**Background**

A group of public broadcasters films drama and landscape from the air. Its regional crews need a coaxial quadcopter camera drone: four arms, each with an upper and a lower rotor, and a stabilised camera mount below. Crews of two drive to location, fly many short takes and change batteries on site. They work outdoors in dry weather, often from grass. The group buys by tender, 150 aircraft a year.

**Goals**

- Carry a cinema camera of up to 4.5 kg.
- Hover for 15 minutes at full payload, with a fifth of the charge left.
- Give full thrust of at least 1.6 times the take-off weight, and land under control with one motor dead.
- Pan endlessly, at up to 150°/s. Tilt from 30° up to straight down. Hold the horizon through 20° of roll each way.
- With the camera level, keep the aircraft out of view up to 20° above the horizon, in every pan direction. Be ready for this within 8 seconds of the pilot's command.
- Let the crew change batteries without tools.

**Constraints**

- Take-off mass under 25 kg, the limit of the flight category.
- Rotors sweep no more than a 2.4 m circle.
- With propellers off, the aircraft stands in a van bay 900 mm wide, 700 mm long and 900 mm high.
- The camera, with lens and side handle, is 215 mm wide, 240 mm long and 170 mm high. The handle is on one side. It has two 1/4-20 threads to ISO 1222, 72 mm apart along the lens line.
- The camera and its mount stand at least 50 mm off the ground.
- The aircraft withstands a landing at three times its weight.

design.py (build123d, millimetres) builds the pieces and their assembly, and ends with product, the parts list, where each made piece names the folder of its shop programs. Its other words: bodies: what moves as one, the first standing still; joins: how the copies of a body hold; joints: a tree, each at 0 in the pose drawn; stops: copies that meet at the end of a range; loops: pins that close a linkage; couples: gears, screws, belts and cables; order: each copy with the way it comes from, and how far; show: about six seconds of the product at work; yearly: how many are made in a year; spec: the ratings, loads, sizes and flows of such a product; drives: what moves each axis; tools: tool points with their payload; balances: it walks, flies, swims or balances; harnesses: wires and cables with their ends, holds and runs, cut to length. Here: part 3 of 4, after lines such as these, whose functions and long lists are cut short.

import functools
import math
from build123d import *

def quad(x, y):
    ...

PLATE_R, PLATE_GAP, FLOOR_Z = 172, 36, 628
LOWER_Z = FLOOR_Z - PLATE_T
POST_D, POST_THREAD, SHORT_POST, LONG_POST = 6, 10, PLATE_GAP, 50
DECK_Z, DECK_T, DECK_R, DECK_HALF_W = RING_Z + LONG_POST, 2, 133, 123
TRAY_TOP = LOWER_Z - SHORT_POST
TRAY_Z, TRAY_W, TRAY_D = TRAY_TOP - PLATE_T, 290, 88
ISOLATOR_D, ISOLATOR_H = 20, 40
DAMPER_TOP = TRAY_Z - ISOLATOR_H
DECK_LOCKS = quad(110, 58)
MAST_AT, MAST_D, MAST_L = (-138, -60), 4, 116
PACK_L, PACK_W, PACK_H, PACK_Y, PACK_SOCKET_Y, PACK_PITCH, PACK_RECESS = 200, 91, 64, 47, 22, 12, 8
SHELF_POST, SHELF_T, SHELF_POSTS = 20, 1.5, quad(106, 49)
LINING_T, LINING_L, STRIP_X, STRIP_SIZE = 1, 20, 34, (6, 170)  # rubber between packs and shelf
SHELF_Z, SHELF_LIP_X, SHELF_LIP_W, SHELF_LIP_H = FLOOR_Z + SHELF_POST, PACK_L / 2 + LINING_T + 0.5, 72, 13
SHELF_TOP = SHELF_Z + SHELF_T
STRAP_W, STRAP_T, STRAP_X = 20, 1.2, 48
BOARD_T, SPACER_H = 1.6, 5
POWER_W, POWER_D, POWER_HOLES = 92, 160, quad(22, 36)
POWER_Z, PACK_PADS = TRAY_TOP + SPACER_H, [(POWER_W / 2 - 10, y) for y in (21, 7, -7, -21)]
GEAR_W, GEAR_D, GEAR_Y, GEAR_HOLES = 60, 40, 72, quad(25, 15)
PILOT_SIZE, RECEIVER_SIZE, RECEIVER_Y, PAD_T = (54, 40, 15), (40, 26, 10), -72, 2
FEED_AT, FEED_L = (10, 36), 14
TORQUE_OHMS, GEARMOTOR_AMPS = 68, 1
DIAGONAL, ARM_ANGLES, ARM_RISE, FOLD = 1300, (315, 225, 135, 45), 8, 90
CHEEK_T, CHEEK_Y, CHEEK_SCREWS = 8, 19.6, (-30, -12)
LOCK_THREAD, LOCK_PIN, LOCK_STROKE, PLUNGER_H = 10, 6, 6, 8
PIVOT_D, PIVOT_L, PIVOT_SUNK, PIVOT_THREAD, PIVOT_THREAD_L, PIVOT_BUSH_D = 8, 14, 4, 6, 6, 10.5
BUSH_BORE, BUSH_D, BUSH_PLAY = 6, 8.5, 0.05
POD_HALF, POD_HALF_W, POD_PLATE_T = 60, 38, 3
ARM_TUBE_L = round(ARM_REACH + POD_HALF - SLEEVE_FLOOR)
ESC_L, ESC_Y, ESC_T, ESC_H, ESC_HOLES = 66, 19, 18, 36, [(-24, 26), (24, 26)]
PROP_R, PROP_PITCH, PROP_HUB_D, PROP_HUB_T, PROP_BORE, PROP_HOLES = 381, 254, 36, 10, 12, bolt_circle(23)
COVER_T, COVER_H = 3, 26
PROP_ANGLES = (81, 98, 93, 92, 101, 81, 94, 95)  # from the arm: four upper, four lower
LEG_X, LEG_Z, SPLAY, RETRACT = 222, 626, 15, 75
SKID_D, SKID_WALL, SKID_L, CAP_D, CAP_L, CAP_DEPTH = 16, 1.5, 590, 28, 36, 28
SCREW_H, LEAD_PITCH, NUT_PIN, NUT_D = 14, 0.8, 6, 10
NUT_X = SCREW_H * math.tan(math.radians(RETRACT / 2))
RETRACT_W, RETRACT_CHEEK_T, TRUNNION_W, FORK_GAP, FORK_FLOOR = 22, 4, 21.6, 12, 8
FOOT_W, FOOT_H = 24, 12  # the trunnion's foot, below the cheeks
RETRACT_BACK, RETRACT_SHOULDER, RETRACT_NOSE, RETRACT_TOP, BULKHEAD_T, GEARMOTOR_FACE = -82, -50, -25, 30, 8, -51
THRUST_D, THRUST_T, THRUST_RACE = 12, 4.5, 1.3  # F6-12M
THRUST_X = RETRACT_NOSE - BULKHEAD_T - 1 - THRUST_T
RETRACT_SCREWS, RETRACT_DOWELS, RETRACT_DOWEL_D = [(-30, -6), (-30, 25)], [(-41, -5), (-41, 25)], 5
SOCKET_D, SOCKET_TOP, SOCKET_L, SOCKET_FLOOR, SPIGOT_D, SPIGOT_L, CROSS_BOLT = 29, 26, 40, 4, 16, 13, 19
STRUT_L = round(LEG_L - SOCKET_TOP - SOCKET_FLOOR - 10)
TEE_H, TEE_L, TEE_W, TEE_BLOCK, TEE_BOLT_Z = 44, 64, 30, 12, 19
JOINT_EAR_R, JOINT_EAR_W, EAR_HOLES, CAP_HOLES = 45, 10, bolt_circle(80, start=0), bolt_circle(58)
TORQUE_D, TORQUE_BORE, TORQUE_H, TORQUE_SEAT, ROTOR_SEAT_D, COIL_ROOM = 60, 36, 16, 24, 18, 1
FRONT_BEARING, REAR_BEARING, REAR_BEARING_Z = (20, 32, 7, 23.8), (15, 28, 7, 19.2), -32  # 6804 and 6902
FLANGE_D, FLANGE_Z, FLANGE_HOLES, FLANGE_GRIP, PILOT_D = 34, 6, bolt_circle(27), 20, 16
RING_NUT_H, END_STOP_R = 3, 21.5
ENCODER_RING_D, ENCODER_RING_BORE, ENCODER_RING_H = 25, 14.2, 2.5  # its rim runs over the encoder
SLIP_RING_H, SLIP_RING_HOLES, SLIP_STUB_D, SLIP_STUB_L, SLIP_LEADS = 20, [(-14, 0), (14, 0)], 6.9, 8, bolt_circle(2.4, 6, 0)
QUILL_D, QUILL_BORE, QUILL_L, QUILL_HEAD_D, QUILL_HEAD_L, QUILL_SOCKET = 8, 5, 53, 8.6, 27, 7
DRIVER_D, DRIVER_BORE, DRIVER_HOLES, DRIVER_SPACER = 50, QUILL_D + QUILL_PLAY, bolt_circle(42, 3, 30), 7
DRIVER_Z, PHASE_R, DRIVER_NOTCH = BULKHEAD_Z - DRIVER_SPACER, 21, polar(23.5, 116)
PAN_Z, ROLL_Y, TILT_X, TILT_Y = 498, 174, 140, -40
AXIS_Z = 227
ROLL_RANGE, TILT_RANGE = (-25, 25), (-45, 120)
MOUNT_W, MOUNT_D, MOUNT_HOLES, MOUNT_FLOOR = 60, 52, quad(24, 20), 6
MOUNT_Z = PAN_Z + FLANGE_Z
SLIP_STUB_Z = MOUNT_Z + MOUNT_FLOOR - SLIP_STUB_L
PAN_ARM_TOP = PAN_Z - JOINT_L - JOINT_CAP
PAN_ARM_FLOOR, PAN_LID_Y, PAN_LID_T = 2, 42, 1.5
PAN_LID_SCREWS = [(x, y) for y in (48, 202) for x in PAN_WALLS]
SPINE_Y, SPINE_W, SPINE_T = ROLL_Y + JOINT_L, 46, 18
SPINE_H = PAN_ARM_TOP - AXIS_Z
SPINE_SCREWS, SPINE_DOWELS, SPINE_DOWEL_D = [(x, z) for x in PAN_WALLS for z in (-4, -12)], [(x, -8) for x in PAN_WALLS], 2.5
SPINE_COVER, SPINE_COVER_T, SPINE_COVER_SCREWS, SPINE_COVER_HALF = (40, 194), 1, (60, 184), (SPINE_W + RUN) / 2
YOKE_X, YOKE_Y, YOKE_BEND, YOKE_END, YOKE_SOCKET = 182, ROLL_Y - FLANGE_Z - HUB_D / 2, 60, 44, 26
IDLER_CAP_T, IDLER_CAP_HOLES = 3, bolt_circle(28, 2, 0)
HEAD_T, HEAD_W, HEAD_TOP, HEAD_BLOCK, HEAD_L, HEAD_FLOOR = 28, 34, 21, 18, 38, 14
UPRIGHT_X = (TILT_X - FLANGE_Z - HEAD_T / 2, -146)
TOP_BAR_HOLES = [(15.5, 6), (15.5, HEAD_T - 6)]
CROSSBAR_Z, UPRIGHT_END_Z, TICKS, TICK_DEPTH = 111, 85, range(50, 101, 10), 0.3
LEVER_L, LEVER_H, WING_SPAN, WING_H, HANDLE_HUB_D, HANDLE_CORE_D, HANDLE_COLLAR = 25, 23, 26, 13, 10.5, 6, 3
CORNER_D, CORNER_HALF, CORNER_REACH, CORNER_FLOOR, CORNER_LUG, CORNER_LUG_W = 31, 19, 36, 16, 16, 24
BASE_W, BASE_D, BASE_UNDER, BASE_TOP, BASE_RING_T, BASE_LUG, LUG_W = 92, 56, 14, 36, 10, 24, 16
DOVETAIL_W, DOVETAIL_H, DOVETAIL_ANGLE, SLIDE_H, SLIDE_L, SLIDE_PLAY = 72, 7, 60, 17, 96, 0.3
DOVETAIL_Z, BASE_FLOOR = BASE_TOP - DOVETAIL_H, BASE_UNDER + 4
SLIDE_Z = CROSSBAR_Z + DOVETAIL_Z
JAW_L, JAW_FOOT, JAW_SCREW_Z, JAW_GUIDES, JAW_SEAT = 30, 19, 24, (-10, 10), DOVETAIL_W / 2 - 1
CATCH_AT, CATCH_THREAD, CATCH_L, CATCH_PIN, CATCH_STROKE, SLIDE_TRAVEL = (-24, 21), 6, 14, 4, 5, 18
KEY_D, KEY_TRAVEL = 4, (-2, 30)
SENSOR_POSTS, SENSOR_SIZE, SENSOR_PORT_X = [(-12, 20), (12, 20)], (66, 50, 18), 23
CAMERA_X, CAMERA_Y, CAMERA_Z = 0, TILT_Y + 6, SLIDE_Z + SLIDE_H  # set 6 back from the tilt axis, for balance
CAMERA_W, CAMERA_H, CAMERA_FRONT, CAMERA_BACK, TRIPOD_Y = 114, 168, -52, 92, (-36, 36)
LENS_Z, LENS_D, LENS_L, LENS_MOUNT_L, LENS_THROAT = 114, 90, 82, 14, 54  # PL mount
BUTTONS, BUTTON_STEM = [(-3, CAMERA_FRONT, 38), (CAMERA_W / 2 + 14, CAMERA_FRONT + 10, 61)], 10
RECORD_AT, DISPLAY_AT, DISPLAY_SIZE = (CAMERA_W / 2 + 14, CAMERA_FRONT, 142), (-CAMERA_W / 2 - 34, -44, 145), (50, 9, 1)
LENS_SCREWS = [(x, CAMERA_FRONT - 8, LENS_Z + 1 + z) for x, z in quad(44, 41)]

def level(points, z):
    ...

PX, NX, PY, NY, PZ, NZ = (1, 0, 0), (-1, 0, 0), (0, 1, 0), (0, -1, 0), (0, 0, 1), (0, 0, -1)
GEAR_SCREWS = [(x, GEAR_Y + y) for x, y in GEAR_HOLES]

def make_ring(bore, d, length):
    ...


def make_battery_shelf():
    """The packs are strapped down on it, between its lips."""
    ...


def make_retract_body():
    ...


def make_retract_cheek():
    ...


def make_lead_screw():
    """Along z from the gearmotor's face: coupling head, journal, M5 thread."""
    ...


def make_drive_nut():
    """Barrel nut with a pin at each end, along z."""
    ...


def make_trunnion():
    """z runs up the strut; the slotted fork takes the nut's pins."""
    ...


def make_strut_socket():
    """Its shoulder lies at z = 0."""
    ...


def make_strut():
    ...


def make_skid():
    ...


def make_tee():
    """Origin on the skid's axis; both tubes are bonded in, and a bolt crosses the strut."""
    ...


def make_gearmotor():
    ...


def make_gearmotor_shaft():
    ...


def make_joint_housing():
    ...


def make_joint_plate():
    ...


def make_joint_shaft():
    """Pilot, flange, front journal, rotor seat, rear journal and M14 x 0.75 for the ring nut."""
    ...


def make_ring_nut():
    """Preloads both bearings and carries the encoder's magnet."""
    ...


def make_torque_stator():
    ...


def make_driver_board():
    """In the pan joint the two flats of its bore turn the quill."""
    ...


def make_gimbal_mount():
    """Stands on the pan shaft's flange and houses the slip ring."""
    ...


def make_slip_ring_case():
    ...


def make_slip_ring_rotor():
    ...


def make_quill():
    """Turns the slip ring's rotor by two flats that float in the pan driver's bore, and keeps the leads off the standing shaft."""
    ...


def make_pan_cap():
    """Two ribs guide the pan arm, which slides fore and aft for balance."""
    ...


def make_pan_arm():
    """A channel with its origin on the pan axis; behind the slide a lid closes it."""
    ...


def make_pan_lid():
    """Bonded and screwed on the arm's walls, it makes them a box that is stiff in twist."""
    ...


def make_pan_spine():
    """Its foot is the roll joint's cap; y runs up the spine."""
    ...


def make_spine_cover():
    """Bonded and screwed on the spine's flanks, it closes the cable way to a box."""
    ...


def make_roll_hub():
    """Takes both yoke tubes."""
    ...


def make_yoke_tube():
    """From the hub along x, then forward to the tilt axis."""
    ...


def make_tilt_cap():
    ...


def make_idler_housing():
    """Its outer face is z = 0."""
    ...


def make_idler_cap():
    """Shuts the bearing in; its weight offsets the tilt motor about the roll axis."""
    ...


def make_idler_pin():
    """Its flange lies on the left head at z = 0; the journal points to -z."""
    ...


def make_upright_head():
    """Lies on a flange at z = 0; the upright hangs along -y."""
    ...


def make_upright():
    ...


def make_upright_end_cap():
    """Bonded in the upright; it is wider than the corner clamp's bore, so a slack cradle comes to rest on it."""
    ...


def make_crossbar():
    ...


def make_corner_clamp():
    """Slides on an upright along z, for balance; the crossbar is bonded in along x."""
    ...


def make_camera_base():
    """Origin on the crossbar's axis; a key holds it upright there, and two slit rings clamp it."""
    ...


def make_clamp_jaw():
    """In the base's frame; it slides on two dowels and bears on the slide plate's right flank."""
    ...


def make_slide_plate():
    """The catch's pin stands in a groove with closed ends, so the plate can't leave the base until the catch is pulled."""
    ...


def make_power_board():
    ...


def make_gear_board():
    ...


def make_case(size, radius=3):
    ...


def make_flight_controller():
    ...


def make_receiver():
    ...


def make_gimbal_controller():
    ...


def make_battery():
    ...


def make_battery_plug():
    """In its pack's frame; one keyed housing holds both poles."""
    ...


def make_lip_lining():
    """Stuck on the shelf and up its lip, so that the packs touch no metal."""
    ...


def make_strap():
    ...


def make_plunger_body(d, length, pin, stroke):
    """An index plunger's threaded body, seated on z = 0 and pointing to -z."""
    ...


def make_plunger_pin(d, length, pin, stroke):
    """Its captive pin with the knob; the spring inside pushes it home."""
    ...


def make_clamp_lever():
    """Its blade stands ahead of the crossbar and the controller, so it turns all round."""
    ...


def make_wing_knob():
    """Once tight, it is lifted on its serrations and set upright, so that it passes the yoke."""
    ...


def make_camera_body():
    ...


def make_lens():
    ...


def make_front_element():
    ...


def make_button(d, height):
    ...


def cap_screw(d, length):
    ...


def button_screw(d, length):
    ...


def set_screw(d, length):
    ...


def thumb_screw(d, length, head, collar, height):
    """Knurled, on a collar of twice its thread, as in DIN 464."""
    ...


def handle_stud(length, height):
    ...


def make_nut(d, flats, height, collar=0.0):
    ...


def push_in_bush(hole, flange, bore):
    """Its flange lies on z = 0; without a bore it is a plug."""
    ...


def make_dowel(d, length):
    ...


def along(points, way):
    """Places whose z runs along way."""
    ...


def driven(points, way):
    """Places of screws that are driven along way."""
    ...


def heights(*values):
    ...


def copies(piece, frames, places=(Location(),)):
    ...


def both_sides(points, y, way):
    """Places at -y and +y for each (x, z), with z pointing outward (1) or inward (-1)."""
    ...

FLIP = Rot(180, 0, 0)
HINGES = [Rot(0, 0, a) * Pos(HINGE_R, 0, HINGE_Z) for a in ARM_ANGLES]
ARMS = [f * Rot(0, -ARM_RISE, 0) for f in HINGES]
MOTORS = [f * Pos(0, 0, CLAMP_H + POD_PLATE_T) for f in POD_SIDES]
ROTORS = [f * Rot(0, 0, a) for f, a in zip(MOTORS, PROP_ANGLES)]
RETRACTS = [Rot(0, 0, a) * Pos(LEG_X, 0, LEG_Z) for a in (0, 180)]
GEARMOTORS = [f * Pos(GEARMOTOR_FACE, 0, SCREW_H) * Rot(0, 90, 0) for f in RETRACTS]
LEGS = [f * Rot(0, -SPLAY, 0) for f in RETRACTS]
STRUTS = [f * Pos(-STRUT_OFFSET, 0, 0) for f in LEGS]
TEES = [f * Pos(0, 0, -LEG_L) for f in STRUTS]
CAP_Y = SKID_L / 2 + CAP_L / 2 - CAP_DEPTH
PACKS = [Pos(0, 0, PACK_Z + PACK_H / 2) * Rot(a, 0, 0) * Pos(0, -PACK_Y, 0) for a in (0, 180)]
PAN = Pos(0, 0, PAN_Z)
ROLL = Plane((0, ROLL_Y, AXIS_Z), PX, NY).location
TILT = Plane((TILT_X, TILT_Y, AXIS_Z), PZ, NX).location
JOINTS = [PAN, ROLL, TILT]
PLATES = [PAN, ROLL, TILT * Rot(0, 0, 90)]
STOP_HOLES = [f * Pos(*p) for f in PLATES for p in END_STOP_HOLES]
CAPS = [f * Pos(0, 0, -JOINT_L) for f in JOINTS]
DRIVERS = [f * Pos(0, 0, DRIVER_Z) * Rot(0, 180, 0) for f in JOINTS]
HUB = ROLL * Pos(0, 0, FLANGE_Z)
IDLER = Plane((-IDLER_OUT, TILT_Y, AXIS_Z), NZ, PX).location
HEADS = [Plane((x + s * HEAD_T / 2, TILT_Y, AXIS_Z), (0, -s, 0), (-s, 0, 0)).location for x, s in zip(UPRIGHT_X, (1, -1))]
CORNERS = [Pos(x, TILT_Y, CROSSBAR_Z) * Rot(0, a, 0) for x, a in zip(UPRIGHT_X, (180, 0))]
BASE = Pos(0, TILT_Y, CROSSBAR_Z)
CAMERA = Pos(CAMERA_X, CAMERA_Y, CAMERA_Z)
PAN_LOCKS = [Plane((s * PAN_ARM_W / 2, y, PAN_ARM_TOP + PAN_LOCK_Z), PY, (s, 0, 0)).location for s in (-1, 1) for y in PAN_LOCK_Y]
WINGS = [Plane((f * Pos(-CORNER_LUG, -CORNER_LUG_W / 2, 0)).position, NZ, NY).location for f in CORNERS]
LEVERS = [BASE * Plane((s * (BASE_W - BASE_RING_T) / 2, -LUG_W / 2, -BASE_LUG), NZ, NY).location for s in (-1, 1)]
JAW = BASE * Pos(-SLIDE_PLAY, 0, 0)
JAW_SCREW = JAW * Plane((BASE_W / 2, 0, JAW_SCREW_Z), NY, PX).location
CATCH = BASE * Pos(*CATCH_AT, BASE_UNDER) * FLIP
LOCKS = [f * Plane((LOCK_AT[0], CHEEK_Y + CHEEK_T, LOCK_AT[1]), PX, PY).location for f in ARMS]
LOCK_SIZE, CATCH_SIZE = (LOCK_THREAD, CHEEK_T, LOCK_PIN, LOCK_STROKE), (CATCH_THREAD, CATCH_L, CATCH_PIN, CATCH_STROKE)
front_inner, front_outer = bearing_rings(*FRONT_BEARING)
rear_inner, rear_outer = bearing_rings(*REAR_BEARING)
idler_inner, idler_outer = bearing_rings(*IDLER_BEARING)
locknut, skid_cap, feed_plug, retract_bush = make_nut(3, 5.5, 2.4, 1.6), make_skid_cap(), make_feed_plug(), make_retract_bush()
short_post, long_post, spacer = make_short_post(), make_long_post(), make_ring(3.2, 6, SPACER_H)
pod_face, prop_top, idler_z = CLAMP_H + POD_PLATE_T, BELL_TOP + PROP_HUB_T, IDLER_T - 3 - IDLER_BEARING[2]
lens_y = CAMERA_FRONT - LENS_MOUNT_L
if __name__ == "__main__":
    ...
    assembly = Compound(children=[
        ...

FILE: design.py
        *copies(cap_screw(3, 20), ROTORS, driven(level(PROP_HOLES, prop_top + COVER_T), NZ)),  # Propeller screw

        *copies(make_retract_body(), RETRACTS),  # Retract body
        *copies(make_retract_cheek(), RETRACTS, [Pos(0, s * (RETRACT_W + RETRACT_CHEEK_T) / 2, 0) for s in (-1, 1)]),  # Retract cheek
        *copies(button_screw(4, 10), RETRACTS, both_sides(RETRACT_SCREWS, RETRACT_W / 2 + RETRACT_CHEEK_T, 1)),  # Cheek screw
        *copies(make_dowel(RETRACT_DOWEL_D, 30), RETRACTS, along([(x, -15, z) for x, z in RETRACT_DOWELS], PY)),  # Cheek dowel
        *copies(retract_bush, RETRACTS, both_sides([(0, 0)], RETRACT_W / 2 + RETRACT_CHEEK_T, -1)),  # Retract bush
        *copies(retract_bush, RETRACTS, along([(RETRACT_NOSE - BULKHEAD_T, 0, SCREW_H)], PX) + along([(RETRACT_NOSE, 0, SCREW_H)], NX)),  # Retract bush
        *copies(make_gearmotor(), GEARMOTORS),  # Gearmotor
        *copies(make_gearmotor_shaft(), GEARMOTORS),  # Gearmotor shaft
        *copies(set_screw(4, 10), RETRACTS, driven([(-67.5, -18, SCREW_H)], PY)),  # Gearmotor set screw
        *copies(make_lead_screw(), GEARMOTORS),  # Lead screw
        *copies(make_ring(BUSH_BORE, THRUST_D - 0.2, THRUST_T - THRUST_RACE), RETRACTS, along([(THRUST_X, 0, SCREW_H)], PX)),  # Thrust bearing
        *copies(make_ring(BUSH_BORE + 0.2, THRUST_D, THRUST_RACE), RETRACTS, along([(THRUST_X + THRUST_T, 0, SCREW_H)], NX)),  # Thrust race
        *copies(set_screw(3, 4), GEARMOTORS, driven([(0, -5, 5)], PY)),  # Coupling set screw
        *copies(make_nut(5, 8, 4.7), RETRACTS, along([(RETRACT_NOSE + 1.1, 0, SCREW_H)], PX)),  # Thrust nut
        *copies(make_nut(5, 8, 2.7), RETRACTS, along([(RETRACT_NOSE + 5.8, 0, SCREW_H)], PX)),  # Jam nut
        *copies(make_drive_nut(), RETRACTS, [Pos(NUT_X, 0, SCREW_H) * Rot(90, 0, 0)]),  # Drive nut
        *copies(make_trunnion(), LEGS),  # Trunnion
        *copies(make_dowel(BUSH_BORE, 32), LEGS, along([(0, -16, 0)], PY)),  # Leg pivot
        *copies(make_strut_socket(), STRUTS, heights(-SOCKET_TOP)),  # Strut socket
        *copies(cap_screw(4, 30), STRUTS, driven([(0, -FOOT_W / 2, -CROSS_BOLT)], PY)),  # Leg bolt
        *copies(make_nut(4, 7, 3.2, 1.8), STRUTS, along([(0, FOOT_W / 2, -CROSS_BOLT)], PY)),  # Leg nut
        *copies(make_strut(), STRUTS, heights(-SOCKET_TOP - SOCKET_FLOOR - STRUT_L)),  # Strut
        *copies(make_tee(), TEES),  # Tee
        *copies(cap_screw(3, 35), TEES, driven([(TEE_W / 2, 0, TEE_BOLT_Z)], NX)),  # Tee bolt
        *copies(locknut, TEES, along([(-TEE_W / 2, 0, TEE_BOLT_Z)], NX)),  # Tee nut
        *copies(make_skid(), TEES, along([(0, -SKID_L / 2, 0)], PY)),  # Skid
        *copies(skid_cap, along([f.position - (0, CAP_Y, 0) for f in TEES], NY)),  # Front skid cap
        *copies(skid_cap, along([f.position + (0, CAP_Y, 0) for f in TEES], PY)),  # Rear skid cap

        Pos(0, 0, POWER_Z) * make_power_board(),  # Power board-1
        Pos(0, GEAR_Y, FLOOR_Z + SPACER_H) * make_gear_board(),  # Gear board-1
        *copies(spacer, along(level(POWER_HOLES, TRAY_TOP) + level(GEAR_SCREWS, FLOOR_Z), PZ)),  # Board spacer
        *copies(button_screw(3, 16), driven(level(POWER_HOLES, TRAY_Z) + level(GEAR_SCREWS, LOWER_Z), PZ)),  # Board screw
        *copies(locknut, along(level(POWER_HOLES, POWER_Z + BOARD_T) + level(GEAR_SCREWS, FLOOR_Z + SPACER_H + BOARD_T), PZ)),  # Board nut
        Pos(0, 0, FLOOR_Z) * make_case((*PILOT_SIZE[:2], PAD_T)),  # Controller pad-1
        Pos(0, 0, FLOOR_Z + PAD_T) * make_flight_controller(),  # Flight controller-1
        Pos(0, RECEIVER_Y, FLOOR_Z) * make_case((*RECEIVER_SIZE[:2], PAD_T)),  # Receiver pad-1
        Pos(0, RECEIVER_Y, FLOOR_Z + PAD_T) * make_receiver(),  # Receiver-1
        Pos(*FEED_AT, TRAY_Z) * feed_plug,  # Gimbal socket-1
        Pos(*FEED_AT, TRAY_Z) * Pos(0, -FEED_L, 0) * feed_plug,  # Gimbal plug-1
        *copies(make_nut(3, 5.5, SHELF_POST), along(level(SHELF_POSTS, FLOOR_Z), PZ)),  # Shelf post
        Pos(0, 0, SHELF_Z) * make_battery_shelf(),  # Battery shelf-1
        *copies(button_screw(3, 8), driven(level(SHELF_POSTS, LOWER_Z), PZ) + driven(level(SHELF_POSTS, SHELF_TOP), NZ)),  # Shelf screw
        *copies(make_lip_lining(), [Pos(0, 0, SHELF_TOP) * Rot(0, 0, a) for a in (0, 180)]),  # Lip lining
        *copies(make_case((*STRIP_SIZE, LINING_T), 1), [Pos(s * STRIP_X, 0, SHELF_TOP) for s in (-1, 1)]),  # Shelf strip
        *copies(make_battery(), PACKS),  # Battery
        *copies(make_battery_plug(), PACKS),  # Battery plug
        *copies(make_strap(), [Pos(x, y, SHELF_Z) for x, y in quad(STRAP_X, -PACK_Y)]),  # Battery strap
        *copies(thumb_screw(3, 8, 12, 5, 7.5), driven(level(DECK_LOCKS, DECK_Z + DECK_T), NZ)),  # Deck thumb screw

        Pos(0, 0, MOUNT_Z) * make_gimbal_mount(),  # Gimbal mount-1
        *copies(button_screw(4, 10), driven(level(MOUNT_HOLES, DAMPER_TOP), NZ)),  # Mount screw
        *copies(cap_screw(3, 10), driven(level(FLANGE_HOLES, MOUNT_Z + MOUNT_FLOOR), NZ)),  # Pan flange screw
        Pos(0, 0, MOUNT_Z + MOUNT_FLOOR) * make_slip_ring_case(),  # Slip ring case-1
        Pos(0, 0, MOUNT_Z + MOUNT_FLOOR) * make_slip_ring_rotor(),  # Slip ring rotor-1
        *copies(cap_screw(3, 8), driven(level(SLIP_RING_HOLES, MOUNT_Z + MOUNT_FLOOR + 3), NZ)),  # Slip ring screw
        Pos(0, 0, SLIP_STUB_Z + QUILL_SOCKET - QUILL_L) * make_quill(),  # Quill-1
        *copies(make_joint_housing(), JOINTS),  # Joint housing
        *copies(make_joint_plate(), PLATES),  # Joint plate
        *copies(button_screw(3, 10), JOINTS, driven(level(EAR_HOLES, 0), NZ)),  # Ear screw
        *copies(cap_screw(4, 6), STOP_HOLES[2:5]),  # Stop screw
        *copies(set_screw(4, 5), STOP_HOLES[:2] + STOP_HOLES[5:]),  # Blanking screw
        *copies(make_joint_shaft(), JOINTS),  # Joint shaft
        *copies(front_outer, JOINTS, heights(-FRONT_BEARING[2])),  # Front bearing outer
        *copies(front_inner, JOINTS, heights(-FRONT_BEARING[2])),  # Front bearing inner
        *copies(rear_outer, JOINTS, heights(REAR_BEARING_Z)),  # Rear bearing outer
        *copies(rear_inner, JOINTS, heights(REAR_BEARING_Z)),  # Rear bearing inner
        *copies(make_torque_stator(), JOINTS, heights(-TORQUE_SEAT)),  # Torque stator
        *copies(make_ring(ROTOR_SEAT_D, TORQUE_BORE - 1, TORQUE_H - 4), JOINTS, heights(2 - TORQUE_SEAT)),  # Torque rotor
        *copies(make_ring_nut(), JOINTS, heights(REAR_BEARING_Z)),  # Ring nut
        *copies(make_ring(ENCODER_RING_BORE, ENCODER_RING_D, ENCODER_RING_H), JOINTS, heights(REAR_BEARING_Z - RING_NUT_H - ENCODER_RING_H)),  # Encoder magnet
        *copies(make_driver_board(), DRIVERS),  # Driver board
        *copies(make_ring(2.2, 4, DRIVER_SPACER), JOINTS, along(level(DRIVER_HOLES, DRIVER_Z), PZ)),  # Driver spacer
        *copies(cap_screw(2, 12), JOINTS, driven(level(DRIVER_HOLES, DRIVER_Z - BOARD_T), PZ)),  # Driver screw
        *copies(cap_screw(3, 12), CAPS, driven(level(CAP_HOLES, -6), PZ)),  # Cap screw
        CAPS[0] * make_pan_cap(),  # Pan cap-1
        Pos(0, 0, PAN_ARM_TOP) * make_pan_arm(),  # Pan arm-1
        Pos(0, 0, PAN_ARM_TOP) * make_pan_lid(),  # Pan lid-1
        *copies(button_screw(3, 6), driven(level(PAN_LID_SCREWS, PAN_ARM_TOP + PAN_LID_T), NZ)),  # Lid screw

        *copies(make_dowel(SPINE_DOWEL_D, 10), along([(x, SPINE_Y - 6, PAN_ARM_TOP + z) for x, z in SPINE_DOWELS], PY)),  # Spine dowel
        CAPS[1] * make_pan_spine(),  # Pan spine-1
        *copies(cap_screw(3, 25), CAPS[1:2], driven([(x, SPINE_H + z, -SPINE_T) for x, z in SPINE_SCREWS], PZ)),  # Spine screw
        CAPS[1] * make_spine_cover(),  # Spine cover-1
        *copies(cap_screw(5, 8), CAPS[1:2], [p for s in (-1, 1) for p in along([(s * (SPINE_COVER_HALF + SPINE_COVER_T), y, -SPINE_T / 2) for y in SPINE_COVER_SCREWS], (s, 0, 0))]),  # Cover screw
        HUB * make_roll_hub(),  # Roll hub-1
        *copies(cap_screw(3, 25), [HUB, *HEADS], driven(level(FLANGE_HOLES, FLANGE_GRIP), NZ)),  # Flange screw
        *copies(make_yoke_tube(), [Pos(0, YOKE_Y, AXIS_Z) * Rot(0, a, 0) for a in (0, 180)]),  # Yoke tube
        CAPS[2] * make_tilt_cap(),  # Tilt cap-1
        IDLER * make_idler_housing(),  # Idler housing-1
        IDLER * Pos(0, 0, idler_z) * idler_outer,  # Idler bearing outer-1
        IDLER * Pos(0, 0, idler_z) * idler_inner,  # Idler bearing inner-1
        IDLER * Pos(0, 0, idler_z - 1) * make_ring(4.3, 12, 1),  # Idler washer-1
        IDLER * Pos(0, 0, idler_z - 1) * FLIP * button_screw(4, 10),  # Idler screw-1
        IDLER * make_idler_cap(),  # Idler cap-1
        *copies(button_screw(3, 16), [IDLER], driven(level(IDLER_CAP_HOLES, -IDLER_CAP_T), PZ)),  # Idler cap screw
        HEADS[1] * make_idler_pin(),  # Idler pin-1
        *copies(make_upright_head(), HEADS),  # Upright head
        *[f * p * button_screw(3, 5) for f, s in zip(HEADS, (1, -1)) for p in along([(s * HEAD_W / 2, y, z) for y, z in TOP_BAR_HOLES], (s, 0, 0))],  # Top bar screw
        *copies(make_upright(), [Pos(x, TILT_Y, UPRIGHT_END_Z) for x in UPRIGHT_X]),  # Upright
        *copies(make_upright_end_cap(), [Pos(x, TILT_Y, UPRIGHT_END_Z) for x in UPRIGHT_X]),  # Upright end cap
        HEADS[0] * Pos(0, 0, HEAD_T) * push_in_bush(PILOT_D, 19, 12),  # Head grommet-1
        *copies(make_corner_clamp(), CORNERS),  # Corner clamp
        CORNERS[1] * Pos(CORNER_FLOOR, 0, 0) * Rot(0, 90, 0) * make_crossbar(),  # Crossbar-1
        BASE * make_camera_base(),  # Camera base-1
        *copies(make_clamp_lever(), LEVERS),  # Clamp lever
        *copies(handle_stud(16, LEVER_H), LEVERS),  # Lever stud
        *copies(make_wing_knob(), WINGS),  # Wing knob
        *copies(handle_stud(20, WING_H), WINGS),  # Corner stud
        *copies(thumb_screw(4, 16, 12, 6, 13), PAN_LOCKS),  # Pan thumb screw
        BASE * Pos(0, 0, BASE_FLOOR - 8) * make_dowel(KEY_D, 8),  # Base key-1
        *copies(make_dowel(KEY_D, 20), [BASE], along([(JAW_SEAT - 10, y, JAW_SCREW_Z) for y in JAW_GUIDES], PX)),  # Jaw guide
        JAW * make_clamp_jaw(),  # Clamp jaw-1
        JAW_SCREW * thumb_screw(5, 20, 20, 7.5, 11.5),  # Jaw thumb screw-1
        CATCH * make_plunger_body(*CATCH_SIZE),  # Catch body-1
        CATCH * make_plunger_pin(*CATCH_SIZE),  # Catch pin-1
        BASE * Pos(0, 0, BASE_UNDER - SHORT_POST - SENSOR_SIZE[2]) * make_gimbal_controller(),  # Gimbal controller-1
        Pos(-SLIDE_PLAY / 2, CAMERA_Y, SLIDE_Z) * make_slide_plate(),  # Slide plate-1
        *copies(button_screw(6.35, 9.5), [CAMERA], driven([(0, y, -4) for y in TRIPOD_Y], PZ)),  # Tripod screw
        CAMERA * make_camera_body(),  # Camera body-1
        *copies(make_ring(19, 36, 5), [CAMERA], along(BUTTONS[:1], NY)),  # Camera release ring
        *copies(make_button(18, 6), [CAMERA], along(BUTTONS, NY)),  # Camera button
        *copies(make_ring(13, 24, 2), [CAMERA], along([RECORD_AT], NY)),  # Record ring
        *copies(make_button(12, 4), [CAMERA], along([RECORD_AT], NY)),  # Record button
        CAMERA * Pos(*DISPLAY_AT) * Rot(90, 0, 0) * make_case(DISPLAY_SIZE, 1),  # Handle display-1
        *copies(button_screw(4, 6), [CAMERA], driven(LENS_SCREWS, PY)),  # Lens mount screw
        *copies(make_lens(), [CAMERA], along([(0, lens_y, LENS_Z)], NY)),  # Lens barrel
        *copies(make_front_element(), [CAMERA], along([(0, lens_y - LENS_L + 10, LENS_Z)], NY)),  # Lens glass
    ])


# ================================================================ product
def point(frame, *p):
    return [round(v, 3) for v in (frame * Pos(*p)).position]


def way(frame, direction):
    return [round(v, 6) for v in (frame * Pos(*direction)).position - frame.position]


def of(k, *names, each=1):
    """The copies of these pieces that belong to the k-th arm, motor, leg or joint."""
    return [f"{name}-{k * each + i + 1}" for name in names for i in range(each)]


def run(name, first, last):
    return [f"{name}-{i}" for i in range(first, last + 1)]


def thread(d, pitch, start, end, male=False):
    return {"male": male, "d": d, "pitch": pitch, "from": list(start), "to": list(end)}


def put(names, direction=None, travel=60, frame=Location()):
    step = {"put": [names] if isinstance(names, str) else names}
    return step if direction is None else {**step, "from": way(frame, direction), "travel": travel}


def group(name, steps, *how):
    return [{"group": name, "steps": steps}, put("@" + name, *how)]


ALU, STRONG_ALU, STAINLESS, BRONZE = "aluminium 6061-T6", "aluminium 7075-T6", "stainless steel 303", "phosphor bronze"
STRONG_STAINLESS = "stainless steel 420"  # bar bought quenched and tempered, 600 MPa yield
BENT_TUBE = "aluminium 6061-T4"
BENT_SHEET = "aluminium 5052-H32"
FRAME_SHEET = ALU
LID_SHEET = "phenolic laminate"
CRADLE_TUBE = ALU
BLACK, RED, CARBON, TUBE_GREY = "#1b1c1f anodised", "#b3202a anodised", "#1f1f21 plastic", "#38383b plastic"
MADE = [
    (FRAME_SHEET, BLACK, ["Lower plate", "Ring plate", "Lower tray", "Motor plate"]),
    (LID_SHEET, CARBON, ["Top deck"]),
    (BENT_SHEET, BLACK, ["Battery shelf", "Spine cover"]),
    (CRADLE_TUBE, BLACK, ["Upright", "Crossbar"]),
    (BENT_TUBE, BLACK, ["Yoke tube"]),
    (STRONG_ALU, BLACK, ["Hinge cheek", "Root sleeve", "Retract cheek", "Trunnion", "Strut socket", "Joint shaft", "Pan arm"]),
    (ALU, BLACK, ["Reinforcing ring", "Damper plate", "Mast foot", "Clamp half", "Motor base", "Motor bell", "Propeller cover", "Retract body", "Gimbal mount",
                   "Joint housing", "Joint plate", "Pan cap", "Pan spine", "Roll hub", "Tilt cap", "Idler housing", "Upright head", "Corner clamp",
                   "Camera base", "Slide plate", "Clamp jaw", "Upright end cap", "Pan lid", "Tee", "Quill"]),
    (ALU, "#55535a anodised", ["Short post", "Long post"]),
    (ALU, "aluminium", ["Antenna seat", "Bearing spacer"]),
    (STRONG_ALU, "aluminium", ["Idler pin", "Stop bar"]),
    (STAINLESS, "stainless steel", ["Motor shaft", "Ring nut"]),
    (STAINLESS, "blackened steel", ["Idler cap"]),
    (STRONG_STAINLESS, "stainless steel", ["Lead screw"]),
    (BRONZE, "bronze", ["Hinge bush", "Retract bush", "Drive nut"]),
    ("PA12", "black plastic", ["Lead saddle"]),
    ("FR4", "black plastic", ["Power board"]),
    ("FR4", "green plastic", ["Gear board", "Driver board"]),
]
STANDARD = {
    "ISO7380 M3x5": ["Top bar screw"], "ISO7380 M3x6": ["Tether screw", "Lid screw"], "ISO7380 M3x8": ["Shelf screw"], "ISO7380 M3x10": ["Post screw", "Ring screw", "Ear screw"],
    "ISO7380 M3x16": ["Board screw", "Idler cap screw"], "ISO7380 M4x6": ["Lens mount screw"], "ISO7380 M6x10": ["Shaft screw"], "ISO10642 M3x8": ["Controller screw"],
    "ISO7380 M4x10": ["Lower frame screw", "Upper frame screw", "Mast screw", "Cheek screw", "Isolator screw", "Mount screw", "Idler screw"],
    "ISO4762 M2x12": ["Driver screw"], "ISO4762 M5x8": ["Cover screw"], "ISO4762 M3x8": ["Motor screw", "Slip ring screw"], "ISO4762 M3x10": ["Pan flange screw"],
    "ISO4762 M3x12": ["Cap screw"], "ISO4762 M3x35": ["Tee bolt"], "ISO4762 M3x20": ["Propeller screw"], "ISO4762 M3x25": ["Flange screw", "Spine screw"],
    "ISO4762 M3x50": ["Clamp bolt"], "ISO4762 M4x30": ["Leg bolt"], "ISO4026 M3x4": ["Coupling set screw"], "ISO4026 M4x10": ["Gearmotor set screw"],
    "ISO10511 M3": ["Clamp nut", "Tee nut", "Board nut"], "ISO10511 M4": ["Leg nut"], "ISO7089 M6": ["Shaft washer"],
    "ISO4032 M5": ["Thrust nut"], "ISO4035 M5": ["Jam nut"], "ISO4762 M4x6": ["Stop screw"], "ISO4026 M4x5": ["Blanking screw"],
    "ISO2338 6x32": ["Leg pivot"], "ISO2338 5x30": ["Cheek dowel"], "ISO2338 4x20": ["Jaw guide"], "ISO2338 4x8": ["Base key"], "ISO2338 2.5x10": ["Spine dowel"],
    "BEARING 6900": ["Motor bearing outer", "Motor bearing inner"], "BEARING 6804": ["Front bearing outer", "Front bearing inner"],
    "BEARING 6902": ["Rear bearing outer", "Rear bearing inner"], "BEARING 608": ["Idler bearing outer", "Idler bearing inner"],
}
OUTRUNNER = "frameless outrunner motor 8110, 36N42P, 85 rpm/V, 48 V 900 W"
TORQUE_MOTOR = f"frameless torque motor 60 x 16, {TORQUE_OHMS} ohm, 48 V 9 W"
GEARMOTOR = "planetary gear motor 16 x 60 with Hall encoder, 15 V 10 W, 330 rpm, 0.2 N m"
SLIP_RING = "capsule slip ring 18 mm, 6 x 2 A"
CINE_CAMERA = "cinema camera with 35 mm lens and battery side handle"
ARM_LOCK = "spring index plunger M10, 6 mm hardened pin, 6 mm stroke"
CAMERA_CATCH = "spring index plunger M6, 4 mm hardened pin, 5 mm stroke"
RATCHET_LEVER = "ratcheting clamp lever M4 x 16 with locking patch"
WING_SCREW = "ratcheting wing screw M4 x 20, 12 positions or more, with locking patch"
THRUST_BEARING = "thrust ball bearing F6-12M, 6 x 12 x 4.5"
# name: what is bought, material, finish, grams
UNITS = {
    "Stator": (OUTRUNNER, "copper", "copper", 118), "Magnet ring": (OUTRUNNER, "steel", "#26262a paint", 56),
    "Upper propeller": ("carbon propeller 30 x 10 CCW", "carbon fibre", "#2a2a2c plastic", 116),
    "Lower propeller": ("carbon propeller 30 x 10 CW", "carbon fibre", "#2a2a2c plastic", 116),
    "Speed controller": ("brushless speed controller 12S 60 A with heat sink", "aluminium", "#2e2e33 paint", 62),
    "Motor shim": ("shim washer 10 x 14 x 1", "stainless steel", "stainless steel", 0.5),
    "Arm tube": (f"roll-wrapped carbon fibre tube 30 x 26, cut to {ARM_TUBE_L}", "carbon fibre", TUBE_GREY, 142),
    "Strut": (f"roll-wrapped carbon fibre tube 25 x 23, cut to {STRUT_L}", "carbon fibre", TUBE_GREY, 69),
    "Skid": (f"roll-wrapped carbon fibre tube 16 x 13, cut to {SKID_L}", "carbon fibre", TUBE_GREY, 62),
    "Mast rod": (f"pultruded carbon fibre rod 4 mm, cut to {MAST_L}", "carbon fibre", TUBE_GREY, 2.3),
    "Pivot screw": ("shoulder screw 8 x 14, short thread M6, class 12.9, zinc flake ISO 10683", "steel", "#a9acae paint", 11),
    "Lock body": (ARM_LOCK, "stainless steel", "stainless steel", 8), "Lock knob": (ARM_LOCK, "stainless steel", "black plastic", 7),
    "Catch body": (CAMERA_CATCH, "stainless steel", "stainless steel", 4), "Catch pin": (CAMERA_CATCH, "stainless steel", "black plastic", 3),
    "Clamp lever": (RATCHET_LEVER, "aluminium", RED, 4), "Lever stud": (RATCHET_LEVER, "stainless steel", "stainless steel", 7),
    "Wing knob": (WING_SCREW, "aluminium", RED, 3), "Corner stud": (WING_SCREW, "stainless steel", "stainless steel", 5),
    "Pan thumb screw": ("knurled thumb screw M4 x 16 with aluminium head, hex socket and locking patch", "stainless steel", RED, 5),
    "Jaw thumb screw": ("knurled thumb screw DIN 464 M5 x 20 with locking patch", "stainless steel", "stainless steel", 17),
    "Thrust bearing": (THRUST_BEARING, "steel", "steel", 1.4), "Thrust race": (THRUST_BEARING, "steel", "steel", 0.8),
    "Shelf post": ("hexagon spacer M3 x 20, tapped through", "aluminium", BLACK, 1),
    "Lip lining": ("self-adhesive anti-slip rubber tape 30 x 1, cut to 72", "rubber EPDM", "black rubber", 2.5),
    "Shelf strip": ("self-adhesive anti-slip rubber tape 6 x 1, cut to 170", "rubber EPDM", "black rubber", 1.2),
    "Deck thumb screw": ("knurled thumb screw DIN 464 M3 x 8", "stainless steel", "stainless steel", 4),
    "Tether washer": ("penny washer 3.2 x 20 x 1", "stainless steel", "blackened steel", 2.4),
    "Idler washer": ("large washer ISO 7093 4.3 x 12 x 1", "stainless steel", "stainless steel", 0.8),
    "Tripod screw": ("camera screw 1/4-20 x 3/8", "stainless steel", "stainless steel", 4),
    "Isolator": ("waisted vibration isolator 20 x 40 with M4 steel inserts", "silicone", "black rubber", 14),
    "Arm grommet": ("nylon open bush for a 26 mm hole", "PA6", "black plastic", 1.3), "Head grommet": ("nylon open bush for a 16 mm hole", "PA6", "black plastic", 0.7),
    "Board spacer": ("nylon spacer 3.2 x 6 x 5", "PA6", "black plastic", 0.1), "Driver spacer": ("nylon spacer 2.2 x 4 x 7", "PA6", "white plastic", 0.1),
    "Gearmotor": (GEARMOTOR, "steel", "steel", 66), "Gearmotor shaft": (GEARMOTOR, "steel", "steel", 1),
    "Satellite antenna": ("GNSS receiver and compass puck 5 V 0.3 W", "ASA", "#3a3a3d plastic", 34),
    "Flight controller": ("flight controller with inertial unit, barometer, programmable mixer and two CAN ports 5 V 2.5 W", "aluminium", "aluminium", 48),
    "Receiver": ("radio receiver 2.4 GHz S.BUS 5 V 0.5 W", "ABS", "black plastic", 14),
    "Controller pad": ("double-sided foam pad 54 x 40 x 2", "foam", "dark grey plastic", 1), "Receiver pad": ("double-sided foam pad 40 x 26 x 2", "foam", "dark grey plastic", 0.5),
    "Gimbal socket": ("XT60 socket", "PA6", "#d9a828 plastic", 4), "Gimbal plug": ("XT60 plug", "PA6", "#d9a828 plastic", 4),
    "Battery": ("lithium polymer battery pack 6S 22.2 V 22000 mAh 25C with protection board, thermistor and 300 A 70 V fuse", "lithium polymer", "black plastic", 2510),
    "Battery plug": ("QS8 two-pole anti-spark plug, 500 V, 110 A, 200 A for a minute", "PA6", "black plastic", 18),
    "Battery strap": ("hook-and-loop webbing strap 20 x 400", "fabric", "black plastic", 8),
    "Slip ring case": (SLIP_RING, "PC", "black plastic", 9), "Slip ring rotor": (SLIP_RING, "PC", "black plastic", 2),
    "Torque stator": (TORQUE_MOTOR, "copper", "copper", 140), "Torque rotor": (TORQUE_MOTOR, "steel", "steel", 52),
    "Encoder magnet": (f"diametric ring magnet N48, {ENCODER_RING_D} x {ENCODER_RING_BORE} x {ENCODER_RING_H}", "neodymium", "nickel", 6),
    "Gimbal controller": ("gimbal controller with inertial sensor, CAN with 120 ohm terminator, 48 V 1.5 W", "aluminium", BLACK, 70),
    "Camera body": (CINE_CAMERA, "aluminium", "#222120 paint", 3070),
    "Camera release ring": (CINE_CAMERA, "aluminium", "aluminium", 8), "Camera button": (CINE_CAMERA, "aluminium", "#b3202a paint", 3),
    "Record ring": (CINE_CAMERA, "aluminium", "aluminium", 2), "Record button": (CINE_CAMERA, "aluminium", "#b3202a paint", 2),
    "Handle display": (CINE_CAMERA, "glass", "#c9c6c4 plastic", 1),
    "Lens barrel": (CINE_CAMERA, "aluminium", "#151516 paint", 480), "Lens glass": (CINE_CAMERA, "glass", "#35324e plastic", 60),
}
pieces = {name: {"folder": name.lower().replace(" ", "_"), "material": material, "finish": finish} for material, finish, names in MADE for name in names}
pieces["Front skid cap"] = {"folder": "skid_cap", "material": "rubber EPDM", "finish": "#d8392c plastic"}
pieces["Rear skid cap"] = {"folder": "skid_cap", "material": "rubber EPDM", "finish": "black rubber"}
pieces.update({name: {"bought": bought} for bought, names in STANDARD.items() for name in names})
pieces.update({name: dict(zip(("bought", "material", "finish", "grams"), unit)) for name, unit in UNITS.items()})
for name in ("Lower frame screw", "Upper frame screw", "Post screw", "Isolator screw", "Ear screw", "Cap screw", "Cover screw", "Top bar screw", "Propeller screw",
             "Cheek screw", "Lid screw", "Shelf screw"):
    pieces[name]["finish"] = "blackened steel"
for name, threads in {
    "Lock body": [thread(LOCK_THREAD, 1.5, (0, 0, 0), (0, 0, -CHEEK_T), True)],
    "Catch body": [thread(CATCH_THREAD, 1, (0, 0, 0), (0, 0, -CATCH_L), True)],
    "Lever stud": [thread(4, 0.7, (0, 0, 0), (0, 0, -16), True)],
    "Corner stud": [thread(4, 0.7, (0, 0, 0), (0, 0, -20), True)],
    "Pan thumb screw": [thread(4, 0.7, (0, 0, 0), (0, 0, -16), True)],
    "Jaw thumb screw": [thread(5, 0.8, (0, 0, 0), (0, 0, -20), True)],
    "Shelf post": [thread(3, 0.5, (0, 0, 0), (0, 0, SHELF_POST))],
    "Lead screw": [thread(5, 0.8, (0, 0, RETRACT_NOSE + 2.6 - GEARMOTOR_FACE), (0, 0, NUT_X + 6 - GEARMOTOR_FACE), True)],
    "Drive nut": [thread(5, 0.8, (-NUT_D / 2, 0, 0), (NUT_D / 2, 0, 0))],
    "Joint shaft": [thread(14, 0.75, (0, 0, REAR_BEARING_Z), (0, 0, REAR_BEARING_Z - RING_NUT_H - 1), True)],
    "Ring nut": [thread(14, 0.75, (0, 0, 0), (0, 0, -RING_NUT_H))],
    "Pivot screw": [thread(PIVOT_THREAD, 1, (0, 0, 0), (0, 0, -PIVOT_THREAD_L), True)],
    "Deck thumb screw": [thread(3, 0.5, (0, 0, 0), (0, 0, -8), True)],
    "Tripod screw": [thread(6.35, 1.27, (0, 0, 0), (0, 0, -9.5), True)],
    "Camera body": [thread(6.35, 1.27, (0, y, 0), (0, y, 8)) for y in TRIPOD_Y] + [thread(4, 0.7, (x, y, z), (x, y + 9, z)) for x, y, z in LENS_SCREWS],
    "Speed controller": [thread(3, 0.5, (x, y, -POD_PLATE_T), (x, y, -POD_PLATE_T - 7)) for x, y in ESC_HOLES],
    "Isolator": [thread(4, 0.7, (0, 0, 0), (0, 0, 9)), thread(4, 0.7, (0, 0, ISOLATOR_H), (0, 0, ISOLATOR_H - 9))],
}.items():
    pieces[name]["threads"] = threads

bodies, joins, joints, stops, loops, couples, drives = {"frame": ["Lower plate-1"]}, [], [], [], [], [], []
ARM_NAMES, LEG_NAMES = ("front right", "front left", "rear left", "rear right"), ("right", "left")
ROTOR_NAMES = [f"{arm} {deck} rotor" for deck in ("upper", "lower") for arm in ARM_NAMES]


def join(how, firsts, seconds):
    joins.extend([a, b, how] for a in firsts for b in seconds)


def hinge(name, on, moves, frame, axis, **more):
    joints.append({"name": name, "type": "hinge", "on": on, "moves": moves, "at": point(frame, 0, 0, 0), "axis": way(frame, axis), **more})


def plunger(name, on, body, pin, frame, stroke):
    bodies[name] = [pin]
    joints.append({"name": name, "type": "slide", "on": on, "moves": name, "at": point(frame, 0, 0, 0), "axis": way(frame, PZ), "range": [0, stroke], "holds_by": [body, pin]})
    stops.extend({"joint": name, "at": at, "between": [pin, body]} for at in (0, stroke))


def gear(fraction):
    return {f"{name} retract screw": fraction * 360 * 2 * NUT_X / LEAD_PITCH for name in LEG_NAMES}


# For transport the crew takes the propellers off, pulls each plunger and lets the arm down until it latches again at LOCK_FOLD: all four then
# hang clear of the lowered legs and of the gimbal, which faces forward. The stop bars beyond are reached with the yoke turned away.
for k, (name, frame) in enumerate(zip(ARM_NAMES, ARMS)):
    arm, lock, fold, (sleeve, knob) = f"{name} arm", f"{name} lock", f"{name} fold", of(k, "Root sleeve", "Lock knob")
    bodies[arm] = of(k, "Root sleeve", "Arm tube", "Arm grommet") + of(k, "Pivot screw", each=2) + of(k, "Clamp bolt", "Clamp nut", each=4)
    plunger(lock, "frame", *of(k, "Lock body", "Lock knob"), LOCKS[k], LOCK_STROKE)
    stowed = {lock: LOCK_STROKE, "pan": (ARM_ANGLES[k] - 90) % 360 - 180, **{ROTOR_NAMES[m]: 90 - PROP_ANGLES[m] for m in (k, k + 4)}, **gear(1)}
    hinge(fold, "frame", arm, frame, PY, range=[0, FOLD], after=stowed, holds_by=[knob, sleeve])
    stops += [{"joint": fold, "at": angle, "between": [sleeve, bar]} for angle, bar in zip((0, FOLD), of(k, "Stop bar", each=2))]
    join("glue", [sleeve], of(k, "Arm tube"))
    join("press", of(k, "Arm grommet"), of(k, "Arm tube"))
    join("glue", of(k, "Lead saddle"), of(2 * k + 1, "Stop bar"))
    join("press", of(k, "Stop bar", each=2), of(k, "Hinge cheek", each=2))

# Four bolts through both motor plates squeeze the clamp halves on the arm tube, with plate and root sleeve lying on one flat jig.
# All upper rotors turn one way and all lower ones the other, so the mixer is set to yaw by upper against lower.
for m, (name, frame) in enumerate(zip(ROTOR_NAMES, MOTORS)):
    arm = f"{ARM_NAMES[m % 4]} arm"
    bodies[arm] += (of(m, "Motor plate", "Speed controller", "Motor base", "Stator") + of(m, "Motor screw", each=4)
                    + of(m, "Clamp half", "Controller screw", "Motor bearing outer", each=2))
    bodies[name] = (of(m, "Motor bell", "Magnet ring", "Motor shaft", "Motor shim", "Bearing spacer", "Shaft washer", "Shaft screw", "Propeller cover")
                    + of(m, "Motor bearing inner", each=2) + of(m, "Propeller screw", each=4) + of(m % 4, "Upper propeller" if m < 4 else "Lower propeller"))
    hinge(name, arm, name, frame, PZ)
    drives.append({"joint": name, "by": of(m, "Stator", "Magnet ring"), "rated": 1.2, "peak": 2.5, "speed": 3500 * 6, "brake": False})
    joins += [[*of(m, "Stator", "Motor base"), "glue"], [*of(m, "Magnet ring", "Motor bell"), "glue"], [*of(m, "Motor shaft", "Motor bell"), "press"],
              [*of(m, "Shaft screw", "Motor shaft"), "glue"], [*of(m, "Hinge bush", "Hinge cheek"), "press"]]
    join("glue", of(2 * m, "Motor bearing outer"), of(m, "Motor base"))
    join("press", of(2 * m + 1, "Motor bearing outer"), of(m, "Motor base"))
    join("press", of(m, "Motor bearing inner", each=2), of(m, "Motor shaft"))

# The gearmotor turns the lead screw; the nut's pins run in the trunnion's slot and swing the leg up.
# The screw locks itself, and bears a landing through its thrust nut: 2.3 kN at three times the aircraft's weight.
# Lifting, it pulls on the thrust bearing. Thread, slots and bushes run in lithium grease with MoS2. The gear board counts the motor's pulses and
# takes the last two turns of a stroke at a fifth of the speed and half the current, so that full torque always frees the nut again.
LEVER_WAY = (math.sin(math.radians(RETRACT / 2)), 0, math.cos(math.radians(RETRACT / 2)))
for k, (name, frame) in enumerate(zip(LEG_NAMES, RETRACTS)):
    leg, nut, screw = f"{name} leg", f"{name} retract nut", f"{name} retract screw"
    bodies[leg] = of(k, "Trunnion", "Leg pivot", "Strut socket", "Leg bolt", "Leg nut", "Strut", "Tee", "Tee bolt", "Tee nut", "Skid", "Front skid cap", "Rear skid cap")
    bodies[nut] = of(k, "Drive nut")
    bodies[screw] = of(k, "Lead screw", "Gearmotor shaft", "Coupling set screw", "Thrust bearing", "Thrust nut", "Jam nut")
    hinge(leg, "frame", leg, frame, NY, range=[0, RETRACT])
    hinge(screw, "frame", screw, GEARMOTORS[k], PZ)
    joints.append({"name": nut, "type": "slide", "on": "frame", "moves": nut, "at": point(frame, NUT_X, 0, SCREW_H), "axis": way(frame, NX), "range": [0, 2 * NUT_X]})
    stops += [{"joint": nut, "at": at, "between": [*of(k, "Drive nut"), f"Retract cheek-{2 * k + 1}"]} for at in (0, 2 * NUT_X)]
    loops.append({"type": "slot", "between": [leg, nut], "at": point(frame, NUT_X, 0, SCREW_H), "axis": way(frame, PY), "along": way(frame, LEVER_WAY)})
    couples.append({"follows": nut, "drive": screw, "ratio": LEAD_PITCH / 360, "between": of(k, "Drive nut", "Lead screw")})
    drives.append({"joint": screw, "by": of(k, "Gearmotor", "Gearmotor shaft"), "rated": 0.2, "peak": 0.3, "speed": 330 * 6, "brake": False})
    joins += [[*of(k, "Leg pivot", "Trunnion"), "press"], [*of(k, "Strut", "Strut socket"), "glue"]]
    joins += [[*of(i, "Retract bush", "Retract cheek"), "press"] for i in (2 * k, 2 * k + 1)]
    join("press", of(k + 2, "Retract bush", each=2), of(k, "Retract body"))
    join("press", of(k, "Cheek dowel", each=2), of(k, "Retract body"))
    join("glue", of(k, "Tee"), of(k, "Strut", "Skid"))
    join("press", of(k, "Front skid cap", "Rear skid cap"), of(k, "Skid"))


# Beyond the driven range, screw heads stop roll at 40 degrees each way and keep tilt from winding up its leads; pan has none.
END_STOPS = [run("Blanking screw", 1, 2), run("Stop screw", 1, 2), ["Stop screw-3", "Blanking screw-3"]]


def joint_output(k):
    return of(k, "Joint shaft", "Front bearing inner", "Rear bearing inner", "Torque rotor", "Ring nut", "Encoder magnet")


def joint_case(k):
    return (of(k, "Joint housing", "Joint plate", "Front bearing outer", "Rear bearing outer", "Torque stator", "Driver board")
            + of(k, "Driver spacer", "Driver screw", each=3) + of(k, "Ear screw", "Cap screw", each=4) + END_STOPS[k])


# The pan joint hangs by its shaft, so its housing turns; roll and tilt drive by their shafts.
bodies["pan link"] = (of(0, "Pan arm", "Pan lid", "Pan cap", "Pan spine", "Spine cover", "Quill", "Slip ring rotor") + joint_case(0) + joint_case(1)
                      + of(0, "Spine screw", "Cover screw", "Lid screw", "Pan thumb screw", each=4) + run("Spine dowel", 1, 2))
bodies["roll link"] = (of(0, "Roll hub", "Tilt cap", "Idler housing", "Idler cap", "Idler bearing outer") + of(0, "Yoke tube", "Idler cap screw", each=2) + run("Flange screw", 1, 4)
                       + joint_output(1) + joint_case(2))
CAMERA_PARTS = of(0, "Camera body", "Camera release ring", "Record ring", "Record button", "Handle display", "Lens barrel", "Lens glass") + run("Camera button", 1, 2)
bodies["tilt cradle"] = (of(0, "Camera base", "Base key", "Clamp jaw", "Catch body", "Crossbar", "Gimbal controller", "Head grommet", "Idler pin", "Idler bearing inner",
                            "Idler washer", "Idler screw")
                         + of(0, "Upright head", "Upright", "Upright end cap", "Corner clamp", "Wing knob", "Corner stud", "Clamp lever", "Lever stud", "Jaw guide", each=2)
                         + run("Flange screw", 5, 12) + run("Top bar screw", 1, 4) + run("Short post", 9, 10) + run("Post screw", 27, 30) + joint_output(2))
bodies["camera"] = ["Slide plate-1", *run("Tripod screw", 1, 2), *run("Lens mount screw", 1, 4), *CAMERA_PARTS]
bodies["camera lock"] = ["Jaw thumb screw-1"]
hinge("pan", "frame", "pan link", PAN, PZ)
hinge("roll", "pan link", "roll link", ROLL, PZ, range=list(ROLL_RANGE))
hinge("tilt", "roll link", "tilt cradle", TILT, NZ, range=list(TILT_RANGE))
# With its lock slack the camera slides fore and aft for balance, as far as the catch lets it.
plunger("camera catch", "tilt cradle", "Catch body-1", "Catch pin-1", CATCH, CATCH_STROKE)
joints.append({"name": "camera lock", "type": "screw", "on": "tilt cradle", "moves": "camera lock", "at": point(JAW_SCREW, 0, 0, 0), "axis": way(JAW_SCREW, PZ),
               "pitch": 0.8, "range": [0, 720]})
joints.append({"name": "camera slide", "type": "slide", "on": "tilt cradle", "moves": "camera", "at": point(BASE, 0, 0, DOVETAIL_Z), "axis": list(PY),
               "range": [-SLIDE_TRAVEL, SLIDE_TRAVEL], "after": {"camera lock": 360}, "holds_by": ["Clamp jaw-1", "Slide plate-1"]})
stops += [{"joint": "camera slide", "at": s * SLIDE_TRAVEL, "between": ["Slide plate-1", "Catch pin-1"]} for s in (-1, 1)]
for k, (name, speed) in enumerate((("pan", 200), ("roll", 30), ("tilt", 100))):
    drives.append({"joint": name, "by": of(k, "Torque stator", "Torque rotor"), "rated": 0.5, "peak": 0.9, "speed": speed, "brake": False})
    joins += [[*of(k, *pair), "glue"] for pair in (("Torque stator", "Joint housing"), ("Torque rotor", "Joint shaft"), ("Encoder magnet", "Ring nut"),
                                                   ("Ring nut", "Joint shaft"))]
    joins += [[*of(k, *pair), "press"] for pair in (("Front bearing outer", "Joint plate"), ("Rear bearing outer", "Joint housing"),
                                                    ("Front bearing inner", "Joint shaft"), ("Rear bearing inner", "Joint shaft"))]
joins += [[*of(0, *pair), "glue"] for pair in (
    ("Mast rod", "Mast foot"), ("Mast rod", "Antenna seat"), ("Satellite antenna", "Antenna seat"), ("Controller pad", "Lower plate"),
    ("Controller pad", "Flight controller"), ("Receiver pad", "Lower plate"), ("Receiver pad", "Receiver"), ("Gimbal socket", "Lower tray"),
    ("Quill", "Slip ring rotor"), ("Idler screw", "Idler pin"), ("Yoke tube", "Tilt cap"), ("Lens glass", "Lens barrel"), ("Camera release ring", "Camera body"),
    ("Record ring", "Camera body"), ("Handle display", "Camera body"), ("Pan lid", "Pan arm"), ("Spine cover", "Pan spine"))]
joins += [["Yoke tube-2", "Idler housing-1", "glue"], ["Idler bearing outer-1", "Idler housing-1", "press"], ["Idler bearing inner-1", "Idler pin-1", "press"]]
joins += [[*of(k, "Upright", "Upright head"), "glue"] for k in (0, 1)] + [[*of(k, "Corner clamp", "Upright"), "clamp"] for k in (0, 1)]
joins += [[f"Battery strap-{k + 1}", other, "tie"] for k in range(4) for other in ("Battery shelf-1", f"Battery-{k // 2 + 1}")]
joins += [[*of(k, "Upright end cap", "Upright"), "glue"] for k in (0, 1)] + [["Head grommet-1", "Upright head-1", "press"]]
joins += [[*of(k, "Battery plug", "Battery"), "press"] for k in (0, 1)]
join("press", ["Base key-1", *run("Jaw guide", 1, 2)], ["Camera base-1"])
LININGS = of(0, "Lip lining", "Shelf strip", each=2)
join("glue", LININGS, ["Battery shelf-1"])
join("press", run("Spine dowel", 1, 2), ["Pan arm-1"])
# The yoke's and the cradle's bonds cure in a jig that holds the tilt drive and the idler in line, square to the roll axis.
join("glue", run("Yoke tube", 1, 2), ["Roll hub-1"])
join("glue", ["Crossbar-1"], run("Corner clamp", 1, 2))
join("clamp", ["Camera base-1"], ["Crossbar-1"])


# ---------------------------------------------------------------- order of assembly
def hinge_steps(k):
    f = HINGES[k]
    cheek = lambda i, side: [put(of(i, "Hinge cheek")), put(of(i, "Hinge bush"), side, 15, f)]
    return group(f"hinge {k + 1}", [*cheek(2 * k, PY), put(of(k, "Stop bar", each=2), PY, 20, f), put(of(k, "Lead saddle"), PY, 40, f),
                                    *group(f"hinge cheek {k + 1}", cheek(2 * k + 1, NY), PY, 20, f)], PZ)


def retract_steps(k):
    f = RETRACTS[k]
    steps = [put(of(k, "Retract body")), put(f"Retract bush-{5 + 2 * k}", NX, 65, f), put(f"Retract bush-{6 + 2 * k}", PX, 10, f), put(of(k, "Cheek dowel", each=2), PY, 35, f),
             *group(f"screw drive {k + 1}", [put(of(k, "Gearmotor", "Gearmotor shaft")), put(of(k, "Lead screw"), PX, 15, f),
                                             put(of(k, "Coupling set screw"), NY, 15, f), put(of(k, "Thrust bearing", "Thrust race"), PX, 60, f)], NX, 110, f),
             put(of(k, "Gearmotor set screw"), NY, 20, f), put(of(k, "Thrust nut"), PX, 45, f), put(of(k, "Jam nut"), PX, 45, f), put(of(k, "Drive nut"), PX, 20, f),
             {"group": f"trunnion {k + 1}", "steps": [put(of(k, "Trunnion")), put(of(k, "Leg pivot"), PY, 35, f)]},
             {"put": [f"@trunnion {k + 1}"], "path": [way(f, [-6.5 * v for v in LEVER_WAY]), [0, 0, -50]]}]
    for i, side in ((2 * k, NY), (2 * k + 1, PY)):
        steps += group(f"retract cheek {i + 1}", [put(of(i, "Retract cheek")), put(of(i, "Retract bush"), side, 10, f)], side, 20, f)
        steps.append(put(of(i, "Cheek screw", each=2), side, 20, f))
    return group(f"retract {k + 1}", steps, PZ)


def drive_steps(m):
    f = MOTORS[m]
    rotor = [put(of(m, "Motor bell")), put(of(m, "Motor shaft"), PZ, 45, f), put(of(m, "Magnet ring"), NZ, 25, f)]
    motor = [put(of(m, "Motor base")), put(of(2 * m, "Motor bearing outer", "Motor bearing inner"), NZ, 15, f), put(of(m, "Bearing spacer"), PZ, 25, f),
             put(of(2 * m + 1, "Motor bearing outer", "Motor bearing inner"), PZ, 15, f), put(of(m, "Stator"), PZ, 35, f), put(of(m, "Motor shim"), PZ, 10, f),
             *group(f"rotor {m + 1}", rotor, PZ, 35, f), put(of(m, "Shaft washer"), NZ, 10, f), put(of(m, "Shaft screw"), NZ, 20, f)]
    return group(f"drive {m + 1}", [put(of(m, "Motor plate")), put(of(m, "Speed controller"), NZ, 10, f), put(of(m, "Controller screw", each=2), PZ, 15, f),
                                    *group(f"motor {m + 1}", motor, PZ, 15, f), put(of(m, "Motor screw", each=4), NZ, 50, f)], PZ, 70, f)


def arm_steps(k):
    f = ARMS[k]
    arm = [put(of(k, "Root sleeve")), put(of(k, "Arm tube"), PX, 55, f), put(of(k + 4, "Clamp half", each=2), NZ, 30, f), put(of(k, "Clamp half", each=2), PZ, 30, f),
           *drive_steps(k), put(of(k, "Clamp bolt", each=4), PZ, 100, f), *drive_steps(k + 4), put(of(k, "Clamp nut", each=4), NZ, 50, f),
           put(of(k, "Arm grommet"), PX, 15, f)]
    return [*group(f"arm {k + 1}", arm, PX, 80, f), put(of(2 * k, "Pivot screw"), NY, 22, f), put(of(2 * k + 1, "Pivot screw"), PY, 22, f),
            put(of(k, "Lock body", "Lock knob"), PY, 18, f)]


def leg_steps(k):
    f = LEGS[k]
    leg = [put(of(k, "Strut")), put(of(k, "Strut socket"), PZ, 45, f), put(of(k, "Tee"), NZ, 40, f), put(of(k, "Skid"), PY, 340),
           put(of(k, "Tee bolt"), PX, 40, f), put(of(k, "Tee nut"), NX, 20, f), put(of(k, "Front skid cap"), NY, 40), put(of(k, "Rear skid cap"), PY, 40)]
    return [*group(f"leg {k + 1}", leg, NZ, 30, f), put(of(k, "Leg bolt"), NY, 35, f), put(of(k, "Leg nut"), PY, 15, f)]


def joint_steps(k):
    f = JOINTS[k]
    front = [put(of(k, "Joint plate")), put(of(k, "Front bearing outer", "Front bearing inner"), PZ, 15, f), put(of(k, "Joint shaft"), PZ, 45, f),
             put(of(k, "Torque rotor"), NZ, 30, f)]
    return [put(of(k, "Joint housing")), put(of(k, "Torque stator"), PZ, 30, f), *group(f"joint front {k + 1}", front, PZ, 40, f),
            put(of(k, "Ear screw", each=4) + END_STOPS[k], PZ, 20, f), put(of(k, "Rear bearing outer", "Rear bearing inner"), NZ, 25, f), put(of(k, "Ring nut"), NZ, 20, f),
            put(of(k, "Encoder magnet"), NZ, 20, f), put(of(k, "Driver spacer", each=3), NZ, 20, f), put(of(k, "Driver board"), NZ, 20, f),
            put(of(k, "Driver screw", each=3), NZ, 25, f)]


def propeller_steps(m):
    f = MOTORS[m]
    return [put(of(m % 4, "Upper propeller" if m < 4 else "Lower propeller"), PZ, 20, f), put(of(m, "Propeller cover"), PZ, 20, f),
            put(of(m, "Propeller screw", each=4), PZ, 45, f)]


base = [put("Camera base-1"), put(run("Jaw guide", 1, 2), PX, 25), put("Clamp jaw-1", PX, 20), put("Jaw thumb screw-1", PX, 25), put(["Catch body-1", "Catch pin-1"], NZ, 70),
        put(run("Short post", 9, 10), NZ), put(run("Post screw", 27, 28), PZ, 30)]
cradle = [put("Crossbar-1"), *group("camera base", base, PX, 160), put("Base key-1", PZ, 30),
          put("Gimbal controller-1", NZ, 30), put(run("Post screw", 29, 30), NZ, 30), put("Corner clamp-1", PX, 30), put("Corner clamp-2", NX, 30)]
tilt_drive = [*joint_steps(2), put("Upright head-1", NX, 20), put(run("Flange screw", 5, 8), NX, 40), put("Head grommet-1", NX, 15), put("Upright-1", NZ, 40)]

idler = [put("Idler housing-1"), put(of(0, "Idler bearing outer", "Idler bearing inner"), NX, 25), put("Idler pin-1", PX, 25), put("Idler washer-1", NX, 20),
         put("Idler screw-1", NX, 30), put("Idler cap-1", NX, 20), put(run("Idler cap screw", 1, 2), NX, 20),
         put("Upright head-2", PX, 20), put(run("Flange screw", 9, 12), PX, 40), put("Upright-2", NZ, 40)]
